We're bidding on a tender from a public network of technical colleges. They want a bare frame kit for a 5-inch FPV quadcopter, 1,000 a year, without electronics. Students build and wire it, run it tethered in a dry hall at full throttle, then strip it for the next group. Boards get powered with half-finished soldering, so whatever the boards and wires lie on must not conduct. Free flight under a net should follow. For that an arm has to survive a 300 N knock at the motor; tell me plainly if we can't get there.

Motors sit in a true X, 238 mm across the diagonals, with 127 mm propellers. Each motor is up to 28 mm across, weighs about 40 g and pushes 15 N. The frame carries 0.55 kg of motors, boards, camera and battery. Keep it under 210 g, 320 mm across the tips without propellers and 50 mm high, so it fits their cases. It has to take M3 motor patterns of 16 x 16 and 16 x 19 mm, board stacks up to 18 mm tall on 30.5 mm (M3) or 20 mm (M2) squares, and a video transmitter on 20 or 25.5 mm squares (M2). It also takes a 10 g camera, 19 mm wide and high with M2 side screws, a 9 x 5.5 mm round buzzer and a 20 mm battery strap. Camera height must adjust by at least 10 mm, and tilt too, by hand. A broken arm has to be changed with hand tools, working from underneath, while the boards stay in.

We're a general small-products shop. We cut and form sheet, machine, mould, print and assemble, with casting and finishing firms nearby and the usual stockists for fasteners, metals and plastics.

# The design

## What full throttle and a fall ask for

Directions are as flown: deck up, belly down, x toward the nose from the centre of the X. The motors stand 119 mm out along the diagonals.

- Thrust is 15 N per motor, 60 N in all. A frame of 168 g with 0.55 kg aboard weighs 7.0 N, so everything aboard can feel about 8.5 g.
- The floor plates support each arm out to 43.8 mm from the centre. Its clamp screw is at 38 mm, so the lever from motor to screw is 81 mm.
- A fall puts 300 N on that same lever, twenty times the thrust. This is the hard case.

Neighbouring motors are 168.3 mm apart, which leaves 41 mm between propeller tips. The narrow space is between propeller and body.

## Four arms between a split floor

| Choice | Taken | Alternative | Why the alternative loses |
|---|---|---|---|
| Arms | Four separate, all alike | One floor plate with arms cut in one piece | One broken arm scraps the floor, and the boards must come out |
| Floor | Belly plate under the nose, inner plate under the tail, overlapping at the arms | Inner plate carried on to the nose | The nose bay falls from 32 to 23 mm, and a 19 mm camera then has 4 mm of height adjustment between the plates, not 10 |
| Arm root | One screw each, one shared centre screw, toothed flats | Plain flats | The flats can slide along each other when the screws are slack |

The inner plate lies above the arms and the belly plate below. Short posts of 23 mm join deck and inner plate. Long posts of 32 mm join deck and belly plate. The difference is one 6 mm arm and one 3 mm plate.

## A sheet that does not conduct

I compare sheets on a 16 x 6 mm arm: I = 16 x 6³/12 = 288 mm⁴, and stiffness = 3EI/81³.

| Sheet | Modulus | Stiffness at motor | Result |
|---|---|---|---|
| Phenolic laminate | 8 GPa | 13 N/mm | Insulates, about 1.4 g/cm³; taken |
| Glass-epoxy | 20 GPa | 33 N/mm | Insulates and is stronger, but a third heavier, and our router does not take glass-filled sheet |
| Carbon-epoxy | 55 GPa | 89 N/mm | Best arm by far, but conducts under bare joints and motor leads |

Phenolic carries the steady thrust of the bench work, which is most of this frame's life. It does not satisfy the fall:

- **Thrust.** The section at the screw hole is 12.9 x 6 mm, or 77 mm³. 15 x 81/77 = 16 MPa, against about 130 MPa. The motor rises 15/13 = 1.2 mm.
- **Knock.** 130 x 77/81 = 124 N, well short of 300 N.
- **Thicker arms.** At 10 mm they would carry about 345 N. Each 6 mm arm weighs about 20 g (24 cm² x 6 mm x 1.4 g/cm³), so the set would gain some 55 g and break the mass limit.

I keep 6 mm and report the miss.

## Holding an arm with one screw of its own

Thrust levers each arm about the edge of the plates. The inner plate takes 15 x 119/43.8 = 41 N there, and the root presses on the belly plate with 26 N. Four roots load the centre screw with about 103 N. Tightened to 0.8 N m, an M3 screw clamps with roughly 0.8/(0.2 x 0.003) = 1,330 N, so the joint stays shut.

Each root ends in a right-angled corner. One flat has a right-angled tooth with 5 mm flanks and the other the matching notch, with 0.15 mm between neighbours for routing scatter. The flanks lie along and across the arm, so the tooth engages as the arm slides home.

The clamp threads are broaching nuts pressed into the inner plate from the deck side. An M3 x 14 screw passes 12 mm of laminate and fills the nut.

Left bare, the nuts and the screw tips, which stand 2 mm up, would conduct under the boards and motor leads. A printed cap on each nut covers both. It is 3 mm high, with a 0.6 mm roof and 0.4 mm of air over the tip. Its bore is 0.06 mm under the nut, which stretches the PETG to about 2,000 x 0.06/5.5 = 22 MPa.

## Keeping the propellers off the body

A propeller sweeps 63.5 mm about its motor. With square nose corners the deck would clear it by only 0.35 mm in plan. Clipping them by 7.6 mm gives 2.5 mm. The inner plate's tail corners are clipped too and clear by 2 mm.

At the arm's end two horns and a middle tooth reach past the motor. The tooth ends 21.7 mm from the axis, 7.7 mm beyond a 28 mm motor. The pad is only 22 mm wide at its shoulder, so the motor's flanks stay exposed.

## Boards, camera, buzzer and leads

Board screws enter from below. Their heads pass through large holes in the belly plate and bear on the arms, so each board screw also pins an arm. The centre bay is 23 mm high, and 20 mm over the cap of the centre nut.

The camera sits between two brackets that grip the nose posts. Nothing here is driven. The brackets slide 17 mm by hand, from deck to belly plate, and a camera screwed between them stops them swivelling. The deck is forked around the camera.

The sleeve bore is 0.15 mm under the 6 mm post, and a 1 mm slit lets it open. For PETG at 2 GPa with a 1.6 mm wall, bending stress is about 9 MPa. Grip is estimated at 20 N per bracket, still to be tested.

The buzzer sits in a slit ring behind a 10 mm sound hole. The ring's screws and nuts are nylon, as steel ones would stand bare on the nose floor. Motor leads are taped along the arms. The strap runs round a deck waist 36 mm wide.

## What each piece is made from

| Piece | Material | Process | What that asks of the shape |
|---|---|---|---|
| 4 arms | Phenolic laminate, 6 mm | Drilled and routed | Inside corners of at least 1.1 mm radius for a 2 mm cutter |
| Belly plate, inner plate, deck | Phenolic laminate, 3 mm | Drilled and routed | The same; flat parts only |
| 2 camera brackets, buzzer holder, 5 nut caps | PETG | Filament printed | One flat end on the bed, bore upright |
| 8 posts | Aluminium 6061-T6, knurled, M3 | Bought | 6 mm across |
| 5 broaching nuts, 21 M3 screws | Steel | Bought | M3 screws carry a locking patch |
| 2 M2 screws and nuts | Nylon | Bought | Slotted heads, tightened lightly |

A thousand sets suit routing, which needs no tool for each outline. Printing lets the grip of the bores be retuned after the first fits. A soft filament would cushion the camera better; PETG holds its line better.

## Building it, and changing an arm

1. Press five nuts into the inner plate and a cap onto each. Fit the short posts and the deck.
2. Fit the buzzer holder, long posts and brackets to the belly plate.
3. Join the two groups, leaving the centre screw and the long posts' deck screws one turn slack.
4. Slide in each arm and start its screw. Tighten all M3 screws in rounds to 0.8 N m.

To change an arm, take out its clamp screw and its board screw from below. Slacken the other clamp screws and the long posts' belly screws. The arm comes 8 mm outward, then slantwise past the post or screw head beside it, then straight out.

## Check against the brief

| Target | Verdict |
|---|---|
| 238 mm true X, 127 mm propellers | Met; 2 mm least clearance in plan |
| 15 N per motor | Met for a steady pull; 16 MPa in the arm, and at most 41 x 22.2/18.9 = 48 MPa in the floor, against about 130 MPa. Fatigue at the board-screw holes has still to be worked out, and the lobes widened if it governs |
| Tethered at full throttle | Open; the tether must hold 60 - 7 = 53 N, and the model has no anchor for it yet. Its place and the load on the plates there have to be settled |
| 0.55 kg carried | Met; even 60 N at mid-deck gives 25 MPa (908 N mm over 36 mm³), under a fifth of the sheet's strength |
| 300 N knock, free flight | **Missed: 124 N at best, and as little as 32 N if one lobe of the floor takes the load alone. Not to be flown** |
| Under 210 g | To be tested; estimate 168 g in phenolic, but about 207 g with the glass-epoxy arms and floor that the knock calls for, before the floor's lobes are strengthened |
| 320 mm across tips, 50 mm high | Met; 281.5 and 41.3 mm |
| Motor, board and transmitter patterns | Met; motor slots 3.2 mm wide reach from 16 to 19 mm, board holes are 3.4 mm on the 30.5 mm square and 2.4 mm on the 20 mm one, and transmitter holes 2.6 mm on both squares |
| 18 mm board stack | To be tested with the strap in place; 20 mm at the tightest place, over the centre nut's cap, and 18 mm there under a 2 mm thick strap, which leaves nothing to spare. If it rubs, all posts must be longer; the height limit leaves 8.7 mm |
| 20 mm strap, 9 mm buzzer | Met for size, with a waist 24 mm long and a slit 8.9 mm bore; the buzzer's grip is to be tested |
| Camera height, 10 mm | Met for travel, 13 mm for a level 19 mm camera; grip to be tested |
| Camera tilt | To be tested with the chosen camera |
| Arm changed from below, boards in | Met in geometry; to be tried by students |
| Stripped for each new group | Not shown; locking patches wear with use, and pressed nuts can turn in the laminate. Repeated rebuilds must show when to replace the screws and whether the nuts need a firmer seat |
| Non-conducting under boards and wires | Met for arms, plates, capped clamp nuts and the buzzer's nylon screws and nuts; the heads of the M3 screws are bare metal, and the posts have only a thin anodised skin. Wires can lie on both, so this stays open until they get insulating covers, which the model lacks. The caps' grip is to be tested before boards are powered |

Weak spots I accept or must test:

- With a 40 g motor an arm rings at √(13,000/0.04)/2π = 91 Hz. The motor passes that at about 5,400 rpm, so tethered runs must check for shaking.
- The clamp load puts about 130 MPa under each nut's rim (1,330 N on 10 mm²). The laminate may settle, so the screws need checking after the first runs. So do the buzzer's nylon nuts, which have no locking ring.
- The webs between the transmitter holes are 1.3 mm.
- Free flight needs a stiffer, stronger arm. Carbon in this outline would carry about 570 N, but only if the colleges relax the insulation rule. Glass-epoxy arms, cut outside, would insulate and carry about 400 x 77/81 = 380 N. The arms and both floor plates must therefore become glass-epoxy, since 300 N at the motor levers 300 x 119/43.8 = 815 N against a lobe's edge, 5.8 mm beyond the clamp screw. That puts about 270 MPa into the inner plate at its nut hole (17.6 mm³), or 240 MPa into the belly plate (19.4 mm³) if the knock comes from above. Nearer the centre it is worse. The board-screw holes are 22.2 mm inside the lobe's edge. There a front lobe of the inner plate (18.9 mm³) would see 815 x 22.2/18.9 = 960 MPa if it took the load alone, and a rear lobe of the belly plate (15 mm³) 1,200 MPa, against 400 MPa for glass-epoxy. The two plates share the load through the clamp screw, but how far has still to be worked out. The lobes need more width or thickness, and a glass-epoxy frame has to take the knock both ways before it flies. The arms gain 80/3 = 27 g and the two plates, 35 g in phenolic (83 cm² x 3 mm x 1.4 g/cm³), another 12 g. That makes 207 g and leaves 3 g for stronger lobes, so weight has to be saved elsewhere, or the colleges asked whether a kit that flies may exceed 210 g.

## A floor and arms too weak to fly

The model that follows has a phenolic floor and arms. The glass-epoxy parts, their stronger lobes and their knock test hold up free flight only. Tethered runs wait for the anchor and the fatigue sum, and powering any board waits for the covers on posts and screw heads.

design.py (build123d, millimetres) builds the pieces and their assembly, and ends with product, the parts list, where each made piece names the folder of its shop programs. Its other words: bodies: what moves as one, the first standing still; joins: how the copies of a body hold; joints: a tree, each at 0 in the pose drawn; holds_by: the pair that keeps a setting, or hand, or load; stops: copies that meet at the end of a range; order: each copy with the way it comes from, and how far; show: about six seconds of the product at work; yearly: how many are made in a year; spec: the ratings, loads, sizes and flows of such a product; tools: tool points with their payload.

FILE: design.py
"""Frame of a 5-inch FPV quadcopter: 238 mm true X with a split floor, lying on its top deck.

Body coordinates: x toward the nose, y toward the right-hand side, z from the deck toward the belly.
"""
import math

from build123d import *


# Layout
HEADING = 225  # of the nose, about z
WHEELBASE = 238
MOTOR_X = WHEELBASE / 2
ARM_ANGLES = (45, 135, 225, 315)
PLATE_T = 3
ARM_T = 6
LONG_STANDOFF = 32
SHORT_STANDOFF = LONG_STANDOFF - ARM_T - PLATE_T
NOSE_POST = (61.5, 14.25)
FRONT_POST = (31, 14.25)
REAR_POST = (-29.5, 13)
TAIL_POST = (-77.5, 10)
CLAMP_X = 38  # arm screw, from the centre

# Fasteners
M3, M3_PITCH, M3_CLEAR = 3, 0.5, 3.4  # the holes under the heads
M3_CLOSE = 3.1  # in the arms and the belly plate, where the clamp screws also locate
M2, M2_PITCH, M2_CLEAR = 2, 0.4, 2.2
M3_HEAD = (5.7, 1.65, 2)  # ISO 7380: across, high, key
M2_HEAD = (3.8, 1.3, 0.5)  # slotted cheese head: across, high, slot
CLAMP_SCREW, POST_SCREW, HOLDER_SCREW = 14, 8, 8  # lengths
PRESS_NUT_D, PRESS_NUT_H = 5.56, 1.5  # KF2-M3 broaching nut for laminates
PRESS_KNURL_D, PRESS_KNURL_TEETH, PRESS_SHANK_H = 4.68, 18, 1.5
PRESS_PILOT_D, PRESS_PILOT_H = 4.1, 0.4
PRESS_HOLE = 4.25  # left sharp, as the nut asks: its pilot leads it in and its knurl cuts its own grooves
M2_NUT_FLATS, M2_NUT_H = 4, 1.6
CAP_H, CAP_ROOF, CAP_WALL = 3, 0.6, 0.8  # printed cap over a press nut and its screw's tip
CAP_GRIP = 0.06  # its bore is this much under the nut
LEAD_IN = 0.3  # chamfer of the frame's own screw holes, the standoffs' threads and the printed bores
M3_MOUTH, CLOSE_MOUTH, M2_MOUTH = (hole + 2 * LEAD_IN for hole in (M3_CLEAR, M3_CLOSE, M2_CLEAR))

# Standard faces
STACK_LARGE, STACK_LARGE_HEAD = 30.5, 6  # 30.5 x 30.5 M3 board stack, and the room for its screw heads
STACK_SMALL, STACK_SMALL_HEAD = 20, 4.3  # 20 x 20 M2 board stack
STACK_SMALL_HOLE = 2.4
VTX_X, VTX_PATTERNS, VTX_HOLE = -51.2, (20, 25.5), 2.6  # 20 x 20 and 25.5 x 25.5 video transmitter, M2 in ISO 273 coarse holes
MOTOR_PATTERN = (16, 19)  # 16 x 16 and 16 x 19 M3 motor base, between opposite screws
MOTOR_SLOT_W, MOTOR_HOLE = 3.2, 8
CAMERA_GAP = 20  # 19 mm micro camera with M2 side screws
BUZZER_D = 9  # 9 x 5.5 magnetic buzzer

# Radii of routed corners
EDGE_R = 1
CORNER_R = 1.5
TIGHT_R = 1.1  # the sharpest inside corners, rounded for a 2 mm cutter

# Arm; the pad's x counts from the motor axis
ARM_W = 16
HUB_FLAT = 20.5  # half of the square that the four roots form
ROOT_GAP = 0.15  # between neighbouring roots, room for the scatter of two routed edges
KEY_X, KEY_FLANK = 5, 5  # a square tooth on one flat of each root lies in a notch of the next, so that the flats cannot slide
ARM_PULL, ARM_SIDESTEP = 8, 6  # an arm comes out lengthwise, then slantwise past the post beside it
SHOULDER_X, SHOULDER_W = -17.3, 22
FLARE_X, FLARE_R, FLARE_ANGLE = -9.5, 30, 28
HORN_X, HORN_GAP, HORN_TIP_R = 21.6, 17, 0.3
NOTCH_X, TOOTH_X = 7, 23.5  # where the prongs' flanks meet, before rounding

# The cross that both floor plates lay over the arms
LOBE, LOBE_CLIP = 33, 4
ARM_EDGE = ARM_W / math.sqrt(2)  # an arm's edge runs along y = x + ARM_EDGE

# Belly plate
NOSE_X, NOSE_CLIP = 69.5, 7
LATTICE_X, LATTICE_NEAR, LATTICE_FAR = 46.3, 4.2, 13
NOSE_NOTCH = 3.5
BUZZER_X, SOUND_HOLE = 31, 10
HOLDER_HOLE = (7.4, 5)  # from the buzzer's axis

# Inner plate, which runs aft as the tail's floor; windows as (x, y, corner radius)
TAIL_X, TAIL_HALF, TAIL_CLIP = -81.3, 19.8, 9.3
TAIL_NOTCH = 4.6
TAIL_STEP_X, TAIL_STEP = -40, 2.5
REAR_WINDOW = [(-54.5, 0, 2), (-62.7, 8, 2), (-71.2, 3, CORNER_R)]
SIDE_WINDOW = [(-51, 4.6, CORNER_R), (-45, 11, TIGHT_R), (-51.3, 10.1, 8), (-56, 10.4, TIGHT_R)]
LEAD_WINDOW = [(-46.6, 0, 2), (-35, 11.3, CORNER_R), (-25.5, 4, CORNER_R)]

# Top deck; its cut-outs draw a bee
DECK_HALF, FORK_CLIP = 22, 7.6
FORK_X, FORK_GAP = 45.3, 20.5
WAIST_LENGTH, WAIST_STEP = 24, 4  # for a battery strap up to 24 wide
DECK_REAR_HALF, DECK_NOTCH_XS, DECK_NOTCH = 18.3, (-38.2, -54.5), 2.5
DECK_STEP_X, DECK_TAIL_HALF = -67.3, 14.3
DECK_TAIL_CLIP = 2.3
STRIPE_X, STRIPE_PITCH, STRIPE_W = 24.9, 6.2, 3
STRIPE_LENGTH, STRIPE_SHRINK = 24, 3
STRIPES = 6
STING = [(-24.7, 0, TIGHT_R), (-10.8, 3.4, TIGHT_R)]
WING = [(-50.6, 9.1, CORNER_R), (-50.6, 5.8, CORNER_R), (-41, 4.9, 8), (-35.3, 2.5, 4), (-27, 6.6, TIGHT_R), (-32, 8.6, 6)]

# Standoffs, bought with a diamond knurl
STANDOFF_D = 6
KNURL_TEETH, KNURL_ROW, KNURL_DEPTH = 18, 1.2, 0.2  # teeth in a row, and from row to row
THREAD_DEPTH, DRILL_DEPTH, DRILL_POINT = 7, 9, 118

# The printed rings are slit, so that they spring in a stiff filament as they stretch in a soft one
SLIT_W = 1
SLEEVE_GRIP, BUZZER_GRIP = 0.15, 0.1  # their bores are this much under the standoff and the buzzer

# Camera bracket, from the sleeve's axis and its deck end
SLEEVE_D, SLEEVE_H = 9, 15
SLEEVE_SLIT_ANGLE = 168  # aft, beside the ear
SLEEVE_LIFT = 4  # off the deck, the same on both sides
EAR_T, EAR_BLEND = 2.4, 1
EAR = [(0, SLEEVE_H), (-10, SLEEVE_H), (-14.2, 10.5), (-14.2, 4), (-11.5, 1.2), (0, 0)]
EAR_SLOT, EAR_SLOT_TRAVEL = (-8.7, 6.3), 4.8
EAR_HOLE = (-9.2, 11.4)

# Buzzer holder, under the belly plate
HOLDER_D, HOLDER_H = 12, 8.5
FLANGE_T, FLANGE_RIM = 2, 2.5
RELIEF_D, RELIEF_H = 9.4, 4  # the bore clears the buzzer where the flange stiffens the ring
LIP_BORE, LIP_T = 7, 1.2  # the shoulder that the buzzer's face stops on
LIP_TABS, LIP_TAB_L, LIP_TAB_W = 3, 1.5, 3  # it is parted into tabs, which leave the ring free to spring

# Levels over the table: the frame rests on the heads of its deck screws
Z_DECK = M3_HEAD[1]
Z_BAY = Z_DECK + PLATE_T
Z_INNER = Z_BAY + SHORT_STANDOFF
Z_ARM = Z_INNER + PLATE_T
Z_BELLY = Z_ARM + ARM_T
Z_TOP = Z_BELLY + PLATE_T


def pairs(*points):
    """Each point on the right-hand side, then on the left."""
    return [(x, side * y) for x, y in points for side in (1, -1)]


def square(pitch, x=0):
    return pairs((x + pitch / 2, pitch / 2), (x - pitch / 2, pitch / 2))


def polar(radius, angle):
    return radius * math.cos(math.radians(angle)), radius * math.sin(math.radians(angle))


LONG_POSTS = pairs(NOSE_POST, FRONT_POST)
SHORT_POSTS = pairs(REAR_POST, TAIL_POST)
CLAMP_HOLES = [(0, 0), *(polar(CLAMP_X, angle) for angle in ARM_ANGLES)]
HOLDER_HOLES = pairs((BUZZER_X + HOLDER_HOLE[0], HOLDER_HOLE[1]))
VTX_HOLES = [hole for pitch in VTX_PATTERNS for hole in square(pitch, VTX_X)]
ARM_CLAMP_HOLE = (CLAMP_X, 0)
ARM_LARGE_STACK_HOLE = (STACK_LARGE / math.sqrt(2), 0)
ARM_SMALL_STACK_HOLE = (STACK_SMALL / math.sqrt(2), 0)


def flipped(corners):
    return [(x, -y, r) for x, y, r in corners]


def both_sides(half):
    """The corners of a shape that is symmetric about the x axis, from those of one half."""
    return half + flipped([corner for corner in reversed(half) if corner[1]])


def rounded(corners):
    """A face through corners (x, y, radius)."""
    with BuildSketch() as face:
        Polygon(*[(x, y) for x, y, _ in corners], align=None)
        for x, y, radius in corners:
            fillet(face.vertices().sort_by_distance((x, y, 0))[0], radius)
    return face.sketch


def facing(points, z):
    """Places for holes that are entered from the face at height z of a piece that lies on z = 0."""
    return [Location((x, y, z), (0 if z else 180, 0, 0)) for x, y in points]


def notch(x, y, depth):
    """A right-angled notch in an edge that runs aft."""
    return [(x + depth, y, EDGE_R), (x, y - depth, CORNER_R), (x - depth, y, EDGE_R)]


def lobe(end):
    """From the waist round the lobe over a front (1) or rear (-1) arm."""
    return [
        (end * (HUB_FLAT - ARM_EDGE), HUB_FLAT, CORNER_R),
        (end * (LOBE - ARM_EDGE), LOBE, CORNER_R),
        (end * (LOBE - LOBE_CLIP), LOBE, CORNER_R),
        (end * LOBE, LOBE - LOBE_CLIP, CORNER_R),
    ]


def crotch(end):
    """From a lobe in to the flat between the two front (1) or rear (-1) arms."""
    return [(end * LOBE, LOBE - ARM_EDGE, CORNER_R), (end * HUB_FLAT, HUB_FLAT - ARM_EDGE, CORNER_R)]


def make_arm():
    corner, gap = HUB_FLAT / math.sqrt(2), ROOT_GAP / 2
    near, far, point = KEY_X, KEY_X + KEY_FLANK, gap * math.sqrt(2)
    shoulder, horn = MOTOR_X + SHOULDER_X, (MOTOR_X + HORN_X, HORN_GAP / 2)
    # The tooth's flanks run along and across the arm, so that it slides home lengthwise; all four arms lie with the chamfer to the belly.
    tooth = [(far + point - gap, far - gap, TIGHT_R), (near + gap, far - gap, TIGHT_R + ROOT_GAP), (near + gap, near + gap - point, TIGHT_R)]
    socket = [(near + point - gap, gap - near, TIGHT_R + ROOT_GAP), (far + gap, gap - near, TIGHT_R), (far + gap, point - far - gap, TIGHT_R + ROOT_GAP)]
    flank = [(corner + point / 2, corner - point / 2, CORNER_R), (2 * corner - ARM_W / 2, ARM_W / 2, CORNER_R), (shoulder, ARM_W / 2, TIGHT_R), (shoulder, SHOULDER_W / 2, EDGE_R / 2)]
    root = flank[::-1] + tooth + [(point, 0, EDGE_R / 2)] + socket + flipped(flank)
    with BuildPart() as arm:
        with BuildSketch() as plan:
            with BuildLine():
                flare = JernArc((MOTOR_X + FLARE_X, SHOULDER_W / 2), (1, 0), FLARE_R, FLARE_ANGLE)
                TangentArc(flare @ 1, horn, tangent=flare % 1)
                FilletPolyline(horn, (MOTOR_X + NOTCH_X, HORN_GAP / 2), (MOTOR_X + TOOTH_X, 0), radius=CORNER_R)
                mirror(about=Plane.XZ)
                FilletPolyline(flare @ 0, *[(x, y) for x, y, _ in root], (MOTOR_X + FLARE_X, -SHOULDER_W / 2), radius=[r for _, _, r in root])
            make_face()
            fillet(plan.vertices().sort_by(Axis.X)[-1], CORNER_R)
            fillet(plan.vertices().filter_by(lambda v: abs(v.X - horn[0]) < 0.01), HORN_TIP_R)
            Circle(M3_CLOSE / 2, mode=Mode.SUBTRACT)  # the four roots close round the centre screw
            with Locations((MOTOR_X, 0)):
                Circle(MOTOR_HOLE / 2, mode=Mode.SUBTRACT)
                with PolarLocations(sum(MOTOR_PATTERN) / 4, 4, start_angle=45):
                    SlotCenterToCenter((MOTOR_PATTERN[1] - MOTOR_PATTERN[0]) / 2, MOTOR_SLOT_W, mode=Mode.SUBTRACT)
        extrude(amount=ARM_T)
        with Locations(*facing([ARM_CLAMP_HOLE], ARM_T)):
            CounterSinkHole(M3_CLOSE / 2, CLOSE_MOUTH / 2, counter_sink_angle=90)
        with Locations(ARM_LARGE_STACK_HOLE):
            Hole(M3_CLEAR / 2)
        with Locations(ARM_SMALL_STACK_HOLE):
            Hole(STACK_SMALL_HOLE / 2)
    return arm.part


def make_belly_plate():
    nose = [(NOSE_X, HUB_FLAT - NOSE_CLIP, EDGE_R), (NOSE_X - NOSE_CLIP, HUB_FLAT, EDGE_R), *notch(LATTICE_X, HUB_FLAT, NOSE_NOTCH), (LOBE, HUB_FLAT, CORNER_R)]
    outline = rounded(both_sides(nose + lobe(1)[::-1] + lobe(-1) + crotch(-1)))
    window = rounded(both_sides([(LATTICE_NEAR, 0, CORNER_R), (LATTICE_FAR, LATTICE_FAR - LATTICE_NEAR, CORNER_R)]))
    with BuildPart() as plate:
        with BuildSketch():
            add(outline)
            with Locations((LATTICE_X, 0)), PolarLocations(0, 3, start_angle=-90, angular_range=270):
                add(window, mode=Mode.SUBTRACT)
        extrude(amount=PLATE_T)
        with Locations((BUZZER_X, 0)):
            Hole(SOUND_HOLE / 2)
        with Locations(*square(STACK_LARGE)):
            Hole(STACK_LARGE_HEAD / 2)
        with Locations(*square(STACK_SMALL)):
            Hole(STACK_SMALL_HEAD / 2)
        with Locations(*facing(CLAMP_HOLES, PLATE_T)):
            CounterSinkHole(M3_CLOSE / 2, CLOSE_MOUTH / 2, counter_sink_angle=90)
        with Locations(*facing(LONG_POSTS, PLATE_T)):
            CounterSinkHole(M3_CLEAR / 2, M3_MOUTH / 2, counter_sink_angle=90)
        with Locations(*facing(HOLDER_HOLES, PLATE_T)):
            CounterSinkHole(M2_CLEAR / 2, M2_MOUTH / 2, counter_sink_angle=90)
    return plate.part


def make_inner_plate():
    tail = [
        (-LOBE, TAIL_HALF + TAIL_STEP, CORNER_R),
        (TAIL_STEP_X + TAIL_STEP, TAIL_HALF + TAIL_STEP, EDGE_R),
        (TAIL_STEP_X, TAIL_HALF, CORNER_R),
        *notch(VTX_X, TAIL_HALF, TAIL_NOTCH),
        (TAIL_X + TAIL_CLIP, TAIL_HALF, EDGE_R),
        (TAIL_X, TAIL_HALF - TAIL_CLIP, EDGE_R),
    ]
    outline = rounded(both_sides(crotch(1)[::-1] + lobe(1)[::-1] + lobe(-1) + tail))
    windows = [rounded(corners) for corners in (both_sides(REAR_WINDOW), both_sides(LEAD_WINDOW), SIDE_WINDOW, flipped(SIDE_WINDOW))]
    with BuildPart() as plate:
        with BuildSketch():
            add(outline)
            add(windows, mode=Mode.SUBTRACT)
        extrude(amount=PLATE_T)
        with Locations(*facing(SHORT_POSTS, PLATE_T)):
            CounterSinkHole(M3_CLEAR / 2, M3_MOUTH / 2, counter_sink_angle=90)
        with Locations(*VTX_HOLES):
            Hole(VTX_HOLE / 2)
        with Locations(*square(STACK_LARGE)):
            Hole(M3_CLEAR / 2)
        with Locations(*square(STACK_SMALL)):
            Hole(STACK_SMALL_HOLE / 2)
        with Locations(*CLAMP_HOLES):  # seats of the press nuts
            Hole(PRESS_HOLE / 2)
    return plate.part


def make_top_deck():
    first, second = DECK_NOTCH_XS
    notch_y = DECK_REAR_HALF - DECK_NOTCH
    half = [
        (FORK_X, FORK_GAP / 2, 2),
        (NOSE_X, FORK_GAP / 2, CORNER_R),
        (NOSE_X, DECK_HALF - FORK_CLIP, CORNER_R),
        (NOSE_X - FORK_CLIP, DECK_HALF, CORNER_R),
        (WAIST_LENGTH / 2 + WAIST_STEP, DECK_HALF, EDGE_R),
        (WAIST_LENGTH / 2, DECK_HALF - WAIST_STEP, CORNER_R),
        (-WAIST_LENGTH / 2, DECK_HALF - WAIST_STEP, CORNER_R),
        (-WAIST_LENGTH / 2 - WAIST_STEP, DECK_HALF, EDGE_R),
        (first + DECK_HALF - notch_y, DECK_HALF, EDGE_R),
        *notch(first, DECK_REAR_HALF, DECK_NOTCH)[1:],
        *notch(second, DECK_REAR_HALF, DECK_NOTCH),
        (DECK_STEP_X, DECK_REAR_HALF, EDGE_R),
        (DECK_STEP_X - DECK_REAR_HALF + DECK_TAIL_HALF, DECK_TAIL_HALF, CORNER_R),
        (TAIL_X + DECK_TAIL_CLIP, DECK_TAIL_HALF, EDGE_R),
        (TAIL_X, DECK_TAIL_HALF - DECK_TAIL_CLIP, EDGE_R),
    ]
    outline = rounded(both_sides(half))
    windows = [rounded(corners) for corners in (both_sides(STING), WING, flipped(WING))]
    with BuildPart() as deck:
        with BuildSketch():
            add(outline)
            add(windows, mode=Mode.SUBTRACT)
            for k in range(STRIPES):
                with Locations((STRIPE_X - k * STRIPE_PITCH, 0)):
                    SlotOverall(STRIPE_LENGTH - k * STRIPE_SHRINK, STRIPE_W, rotation=90, mode=Mode.SUBTRACT)
        extrude(amount=PLATE_T)
        with Locations(*facing(LONG_POSTS + SHORT_POSTS, 0)):
            CounterSinkHole(M3_CLEAR / 2, M3_MOUTH / 2, counter_sink_angle=90)
    return deck.part


def knurled_rod(length):
    """Rows of four-sided teeth, each row turned by half a tooth."""
    rows = round(length / KNURL_ROW)

    def node(k, row):
        crest = (k + row) % 2 and 0 < row < rows
        return (*polar(STANDOFF_D / 2 - (0 if crest else KNURL_DEPTH), 180 * (k % (2 * KNURL_TEETH)) / KNURL_TEETH), row * length / rows)

    steps = range(2 * KNURL_TEETH)
    facets = [[node(k, row) for k in steps] for row in (0, rows)]
    for row in range(rows):
        for k in steps:
            a, b = (k, k + 1) if (k + row) % 2 else (k + 1, k)
            facets += [[node(a, row), node(b, row), node(a, row + 1)], [node(b, row + 1), node(b, row), node(a, row + 1)]]
    return Solid(Shell([Face(Wire.make_polygon(facet)) for facet in facets])).fix()


def standoff(length):
    """A knurled post with a blind M3 thread in each end."""
    core = (M3 - M3_PITCH) / 2
    point = core / math.tan(math.radians(DRILL_POINT / 2))
    hole = [(0, 0), (0, DRILL_DEPTH + point), (core, DRILL_DEPTH), (core, THREAD_DEPTH), (M3 / 2, THREAD_DEPTH), (M3 / 2, LEAD_IN), (M3 / 2 + LEAD_IN, 0)]
    with BuildPart() as post:
        add(knurled_rod(length))
        with BuildSketch(Plane.XZ):
            Polygon(*hole[::-1], align=None)
            Polygon(*[(r, length - z) for r, z in hole], align=None)
        revolve(axis=Axis.Z, mode=Mode.SUBTRACT)
    return post.part


def make_long_standoff():
    return standoff(LONG_STANDOFF)


def make_short_standoff():
    return standoff(SHORT_STANDOFF)


def make_right_bracket():
    outer_face = CAMERA_GAP / 2 + EAR_T - NOSE_POST[1]
    bore = (STANDOFF_D - SLEEVE_GRIP) / 2
    with BuildPart() as bracket:
        with BuildSketch(Plane.XZ.offset(-outer_face)):  # the ear
            Polygon(*EAR, align=None)
            with Locations(EAR_SLOT):
                SlotCenterToCenter(EAR_SLOT_TRAVEL, M2_CLEAR, mode=Mode.SUBTRACT)
            with Locations(EAR_HOLE):
                Circle(M2_CLEAR / 2, mode=Mode.SUBTRACT)
        extrude(amount=EAR_T)
        Cylinder(SLEEVE_D / 2, SLEEVE_H, align=(Align.CENTER, Align.CENTER, Align.MIN))
        fillet(bracket.edges().filter_by(Axis.Z).sort_by_distance((-SLEEVE_D / 2, outer_face, SLEEVE_H / 2))[0], EAR_BLEND)
        with Locations(Pos(Z=SLEEVE_H), Rot(X=180)):
            CounterSinkHole(bore, bore + LEAD_IN, counter_sink_angle=90)
        Box(SLEEVE_D, SLIT_W, SLEEVE_H, rotation=(0, 0, SLEEVE_SLIT_ANGLE), align=(Align.MIN, Align.CENTER, Align.MIN), mode=Mode.SUBTRACT)
    return bracket.part


def make_left_bracket():
    right = make_right_bracket()
    with BuildPart() as bracket:
        add(right)
        mirror(about=Plane.XZ, mode=Mode.REPLACE)
    return bracket.part


def make_buzzer_holder():
    """A slit ring that grips the buzzer against three tabs behind the sound hole; its flange lies on the belly plate at z = 0."""
    x, y = HOLDER_HOLE[0] + FLANGE_RIM, HOLDER_HOLE[1] + FLANGE_RIM
    bore = (BUZZER_D - BUZZER_GRIP) / 2
    flange = rounded(both_sides([(x, y, FLANGE_RIM), (HOLDER_HOLE[0] - FLANGE_RIM, y, FLANGE_RIM), (-EDGE_R, BUZZER_D / 2, EDGE_R)]))
    with BuildPart() as holder:
        extrude(flange, amount=FLANGE_T, dir=(0, 0, -1))
        Cylinder(HOLDER_D / 2, HOLDER_H, align=(Align.CENTER, Align.CENTER, Align.MAX))
        with Locations(Pos(Z=-HOLDER_H) * Rot(X=180)):
            CounterSinkHole(bore, bore + LEAD_IN, counter_sink_angle=90)
        Hole(RELIEF_D / 2, depth=RELIEF_H)
        with BuildSketch(), PolarLocations(LIP_BORE / 2, LIP_TABS):
            Rectangle(LIP_TAB_L, LIP_TAB_W, align=(Align.MIN, Align.CENTER))
        extrude(amount=-LIP_T)
        Box(HOLDER_D, SLIT_W, HOLDER_H, align=(Align.MAX, Align.CENTER, Align.MAX), mode=Mode.SUBTRACT)
        with Locations(*pairs(HOLDER_HOLE)):
            Hole(M2_CLEAR / 2)
    return holder.part


def button_screw(d, length, head):
    across, high, key = head
    rim, tip = 0.15 * high, 0.12 * d
    with BuildPart() as screw:
        with BuildSketch(Plane.XZ):
            with BuildLine():
                Polyline((0.62 * key, high), (0, high), (0, -length), (d / 2 - tip, -length), (d / 2, tip - length), (d / 2, 0), (across / 2, 0), (across / 2, rim))
                RadiusArc((across / 2, rim), (0.62 * key, high), -0.6 * across)
            make_face()
        revolve(axis=Axis.Z)
        with BuildSketch(Plane.XY.offset(high)):
            RegularPolygon(key / 2, 6, major_radius=False)
        extrude(amount=-0.63 * high, mode=Mode.SUBTRACT)
    return screw.part


def make_clamp_screw():
    return button_screw(M3, CLAMP_SCREW, M3_HEAD)


def make_standoff_screw():
    return button_screw(M3, POST_SCREW, M3_HEAD)


def make_holder_screw():
    across, high, slot = M2_HEAD
    with BuildPart() as screw:
        Cylinder(M2 / 2, HOLDER_SCREW, align=(Align.CENTER, Align.CENTER, Align.MAX))
        Cylinder(across / 2, high, align=(Align.CENTER, Align.CENTER, Align.MIN))
        with Locations((0, 0, high)):
            Box(across, slot, high / 2, align=(Align.CENTER, Align.CENTER, Align.MAX), mode=Mode.SUBTRACT)
    return screw.part


def make_press_nut():
    with BuildPart() as nut:
        Cylinder(PRESS_NUT_D / 2, PRESS_NUT_H, align=(Align.CENTER, Align.CENTER, Align.MIN))
        Cylinder(PRESS_PILOT_D / 2, PRESS_SHANK_H, align=(Align.CENTER, Align.CENTER, Align.MAX))
        with BuildSketch():
            Polygon(*[polar((PRESS_KNURL_D if k % 2 else PRESS_HOLE) / 2, 180 * k / PRESS_KNURL_TEETH) for k in range(2 * PRESS_KNURL_TEETH)], align=None)
        extrude(amount=PRESS_PILOT_H - PRESS_SHANK_H)
        Hole(M3 / 2)
    return nut.part


def make_nut_cap():
    """A blind cap that insulates a press nut; its open end lies on the inner plate at z = 0."""
    bore = (PRESS_NUT_D - CAP_GRIP) / 2
    with BuildPart() as cap:
        Cylinder(bore + CAP_WALL, CAP_H, align=(Align.CENTER, Align.CENTER, Align.MIN))
        Cylinder(bore, CAP_H - CAP_ROOF, align=(Align.CENTER, Align.CENTER, Align.MIN), mode=Mode.SUBTRACT)
        Cone(bore + LEAD_IN, bore, LEAD_IN, align=(Align.CENTER, Align.CENTER, Align.MIN), mode=Mode.SUBTRACT)
    return cap.part


def make_holder_nut():
    with BuildPart() as nut:
        with BuildSketch():
            RegularPolygon(M2_NUT_FLATS / 2, 6, major_radius=False)
        extrude(amount=M2_NUT_H)
        Hole(M2 / 2)
    return nut.part


def place(point, z, turn=0, over=False):
    """From body coordinates to the table; over turns the piece upside down."""
    return Rot(0, 0, HEADING) * Pos(*point, z) * Rot(0, 0, turn) * Rot(180 if over else 0, 0, 0)


def spot(point, z):
    return [round(v, 3) for v in place(point, z).position]


def copies(name, first, last):
    return [f"{name}-{k}" for k in range(first, last + 1)]


def bought_screw(d, pitch, length, grams, locked=False):
    name = f"button head socket screw M{d} x {length}"
    if locked:
        name += ", ISO 7380, with nylon thread-locking patch to DIN 267-28"
    thread = {"male": True, "d": d, "pitch": pitch, "from": [0, 0, 0], "to": [0, 0, -length]}
    return {"bought": name, "material": "steel", "finish": "blackened steel", "grams": grams, "threads": [thread]}


def bought_standoff(length, grams):
    ends = ((0, THREAD_DEPTH), (length, length - THREAD_DEPTH))
    threads = [{"male": False, "d": M3, "pitch": M3_PITCH, "from": [0, 0, mouth], "to": [0, 0, floor]} for mouth, floor in ends]
    name = f"knurled aluminium standoff M{M3} x {length}, {STANDOFF_D} across, female both ends"
    return {"bought": name, "material": "aluminium 6061-T6", "finish": "black anodised", "grams": grams, "threads": threads}


def post_steps(name, first_screw):
    """Four standoffs, each held to its floor plate while its screw goes in."""
    return [
        step for k in range(4) for step in (
            {"put": [f"{name}-{k + 1}"], "from": DOWN, "travel": 20},
            {"put": [f"Standoff screw-{first_screw + k}"], "from": UP, "travel": 15},
        )
    ]


def arm_steps(k, angle):
    """An arm slides home between the floor plates, which carry it while its screw goes in."""
    aside = ARM_SIDESTEP if k % 2 else -ARM_SIDESTEP
    moves = [(ARM_PULL, 0), (ARM_SIDESTEP, aside), (CLAMP_X, 0)]
    return [
        {"put": [f"Arm-{k}"], "path": [[round(v, 3) for v in Vector(move).rotate(Axis.Z, HEADING + angle)] for move in moves]},
        {"put": [f"Clamp screw-{k + 1}"], "from": UP, "travel": 20},
    ]


if __name__ == "__main__":
    arm, long_post, short_post = make_arm(), make_long_standoff(), make_short_standoff()
    clamp_screw, post_screw, holder_screw = make_clamp_screw(), make_standoff_screw(), make_holder_screw()
    press_nut, nut_cap, holder_nut = make_press_nut(), make_nut_cap(), make_holder_nut()
    centre = (0, 0)
    assembly = Compound(children=[
        place(centre, Z_INNER) * make_inner_plate(),  # Inner plate-1
        place(centre, Z_BELLY) * make_belly_plate(),  # Belly plate-1
        place(centre, Z_DECK) * make_top_deck(),  # Top deck-1
        *[place(centre, Z_ARM, angle) * arm for angle in ARM_ANGLES],  # Arm
        *[place(post, Z_BAY) * long_post for post in LONG_POSTS],  # Long standoff
        *[place(post, Z_BAY) * short_post for post in SHORT_POSTS],  # Short standoff
        place(LONG_POSTS[0], Z_BAY + SLEEVE_LIFT) * make_right_bracket(),  # Right camera bracket-1
        place(LONG_POSTS[1], Z_BAY + SLEEVE_LIFT) * make_left_bracket(),  # Left camera bracket-1
        place((BUZZER_X, 0), Z_BELLY) * make_buzzer_holder(),  # Buzzer holder-1
        *[place(hole, Z_INNER, over=True) * press_nut for hole in CLAMP_HOLES],  # Press nut
        *[place(hole, Z_INNER, over=True) * nut_cap for hole in CLAMP_HOLES],  # Nut cap
        *[place(hole, Z_TOP) * clamp_screw for hole in CLAMP_HOLES],  # Clamp screw
        *[place(post, Z_TOP) * post_screw for post in LONG_POSTS],  # Standoff screw
        *[place(post, Z_ARM) * post_screw for post in SHORT_POSTS],  # Standoff screw
        *[place(post, Z_DECK, over=True) * post_screw for post in LONG_POSTS + SHORT_POSTS],  # Standoff screw
        *[place(hole, Z_TOP) * holder_screw for hole in HOLDER_HOLES],  # Holder screw
        *[place(hole, Z_BELLY - FLANGE_T, over=True) * holder_nut for hole in HOLDER_HOLES],  # Holder nut
    ])

UP, DOWN = [0, 0, 1], [0, 0, -1]
SHEET = "3K twill carbon fibre epoxy laminate"
LAMINATE = "phenolic laminate"
CARBON = {"material": LAMINATE, "finish": "#38383c plastic"}
PRINTED = {"material": "PETG", "finish": "black plastic"}
NYLON = {"material": "nylon PA66", "finish": "black plastic"}
BRACKETS = (("right", "Right camera bracket-1", "Long standoff-1", LONG_POSTS[0]), ("left", "Left camera bracket-1", "Long standoff-2", LONG_POSTS[1]))
SLIDE = [-SLEEVE_LIFT, LONG_STANDOFF - SLEEVE_H - SLEEVE_LIFT]
THRUST = 15  # newtons from each motor at full throttle
PAYLOAD = 0.55  # kg of battery, motors, boards and cameras; spread over the frame in use, and here all on the deck

product = {
    "name": "5-inch FPV quadcopter frame, 238 mm",
    "yearly": 1000,
    "pieces": {
        "Arm": {"folder": "arm", **CARBON},
        "Belly plate": {"folder": "belly_plate", **CARBON},
        "Inner plate": {"folder": "inner_plate", **CARBON},
        "Top deck": {"folder": "top_deck", **CARBON},
        "Right camera bracket": {"folder": "right_bracket", **PRINTED},
        "Left camera bracket": {"folder": "left_bracket", **PRINTED},
        "Buzzer holder": {"folder": "buzzer_holder", **PRINTED},
        "Nut cap": {"folder": "nut_cap", **PRINTED},
        "Long standoff": bought_standoff(LONG_STANDOFF, 1.9),
        "Short standoff": bought_standoff(SHORT_STANDOFF, 1.3),
        "Press nut": {
            "bought": "knurled broaching nut KF2-M3", "material": "steel", "finish": "zinc steel", "grams": 0.3,
            "threads": [{"male": False, "d": M3, "pitch": M3_PITCH, "from": [0, 0, PRESS_NUT_H], "to": [0, 0, -PRESS_SHANK_H]}],
        },
        "Clamp screw": bought_screw(M3, M3_PITCH, CLAMP_SCREW, 0.97, locked=True),
        "Standoff screw": bought_screw(M3, M3_PITCH, POST_SCREW, 0.64, locked=True),
        "Holder screw": {
            "bought": f"nylon slotted cheese head screw M2 x {HOLDER_SCREW}", **NYLON, "grams": 0.04,
            "threads": [{"male": True, "d": M2, "pitch": M2_PITCH, "from": [0, 0, 0], "to": [0, 0, -HOLDER_SCREW]}],
        },
        "Holder nut": {
            "bought": "nylon hexagon nut M2", **NYLON, "grams": 0.02,
            "threads": [{"male": False, "d": M2, "pitch": M2_PITCH, "from": [0, 0, 0], "to": [0, 0, M2_NUT_H]}],
        },
    },
    "bodies": {"frame": ["Inner plate-1"], **{f"{side} bracket": [bracket] for side, bracket, _, _ in BRACKETS}},
    "joins": [
        *[[nut, "Inner plate-1", "press"] for nut in copies("Press nut", 1, 5)],
        *[[f"Nut cap-{k}", f"Press nut-{k}", "press"] for k in range(1, 6)],
    ],
    # The frame is sold bare, so nothing is driven: the brackets are pushed and swivelled by hand, and their sprung sleeves hold them.
    "joints": [
        {"name": side, "type": "turn-slide", "on": "frame", "moves": f"{side} bracket", "at": spot(post, Z_BAY + SLEEVE_LIFT), "axis": UP,
         "range": SLIDE, "holds_by": [bracket, standoff_copy]}
        for side, bracket, standoff_copy, post in BRACKETS
    ],
    "stops": [
        {"joint": f"{side}.slide", "at": end, "between": [bracket, plate]}
        for side, bracket, _, _ in BRACKETS for end, plate in zip(SLIDE, ("Top deck-1", "Belly plate-1"))
    ],
    # The body is closed first and is the jig for the arms. The centre screw and the long standoffs' deck screws stay one turn slack
    # until the last arm is in; then all M3 screws are tightened in rounds to 0.8 N m.
    "order": [
        {"put": ["Inner plate-1"]},
        {"put": copies("Press nut", 1, 5), "from": DOWN, "travel": 10},
        {"put": copies("Nut cap", 1, 5), "from": DOWN, "travel": 10},
        *post_steps("Short standoff", 5),
        {"put": ["Top deck-1"], "from": DOWN, "travel": 15},
        {"put": copies("Standoff screw", 13, 16), "from": DOWN, "travel": 15},
        {"group": "belly", "steps": [
            {"put": ["Belly plate-1"]},
            {"put": ["Buzzer holder-1"], "from": DOWN, "travel": 15},
            {"put": copies("Holder screw", 1, 2), "from": UP, "travel": 15},
            {"put": copies("Holder nut", 1, 2), "from": DOWN, "travel": 15},
            *post_steps("Long standoff", 1),
            {"put": [bracket for _, bracket, _, _ in BRACKETS], "from": DOWN, "travel": 25},
        ]},
        {"put": ["@belly"], "from": UP, "travel": 40},
        {"put": copies("Standoff screw", 9, 12), "from": DOWN, "travel": 15},
        {"put": ["Clamp screw-1"], "from": UP, "travel": 20},
        *[step for k, angle in enumerate(ARM_ANGLES, 1) for step in arm_steps(k, angle)],
    ],
    "show": [
        {"move": {"right.turn": -90, "left.turn": 90}, "seconds": 1.2},
        {"move": {"right.turn": 0, "left.turn": 0}, "seconds": 1.2},
        {"move": {"right.slide": SLIDE[1], "left.slide": SLIDE[1]}, "seconds": 1.3},
        {"move": {"right.slide": SLIDE[0], "left.slide": SLIDE[0]}, "seconds": 1.5},
        {"move": {"right.slide": 0, "left.slide": 0}, "seconds": 0.8},
    ],
    "tools": [{"on": "Top deck-1", "at": spot((0, 0), Z_DECK), "payload_kg": PAYLOAD}],
    "spec": {
        "grams": 168,
        "loads": [{"on": f"Arm-{k}", "newtons": THRUST, "way": DOWN, "at": spot(polar(MOTOR_X, angle), Z_ARM)} for k, angle in enumerate(ARM_ANGLES, 1)],
        "mates": [["Inner plate-1", f"holes {STACK_LARGE}"], ["Inner plate-1", f"holes {STACK_SMALL}"], ["Arm-1", f"PCD {MOTOR_PATTERN[0]}"]],
    },
}
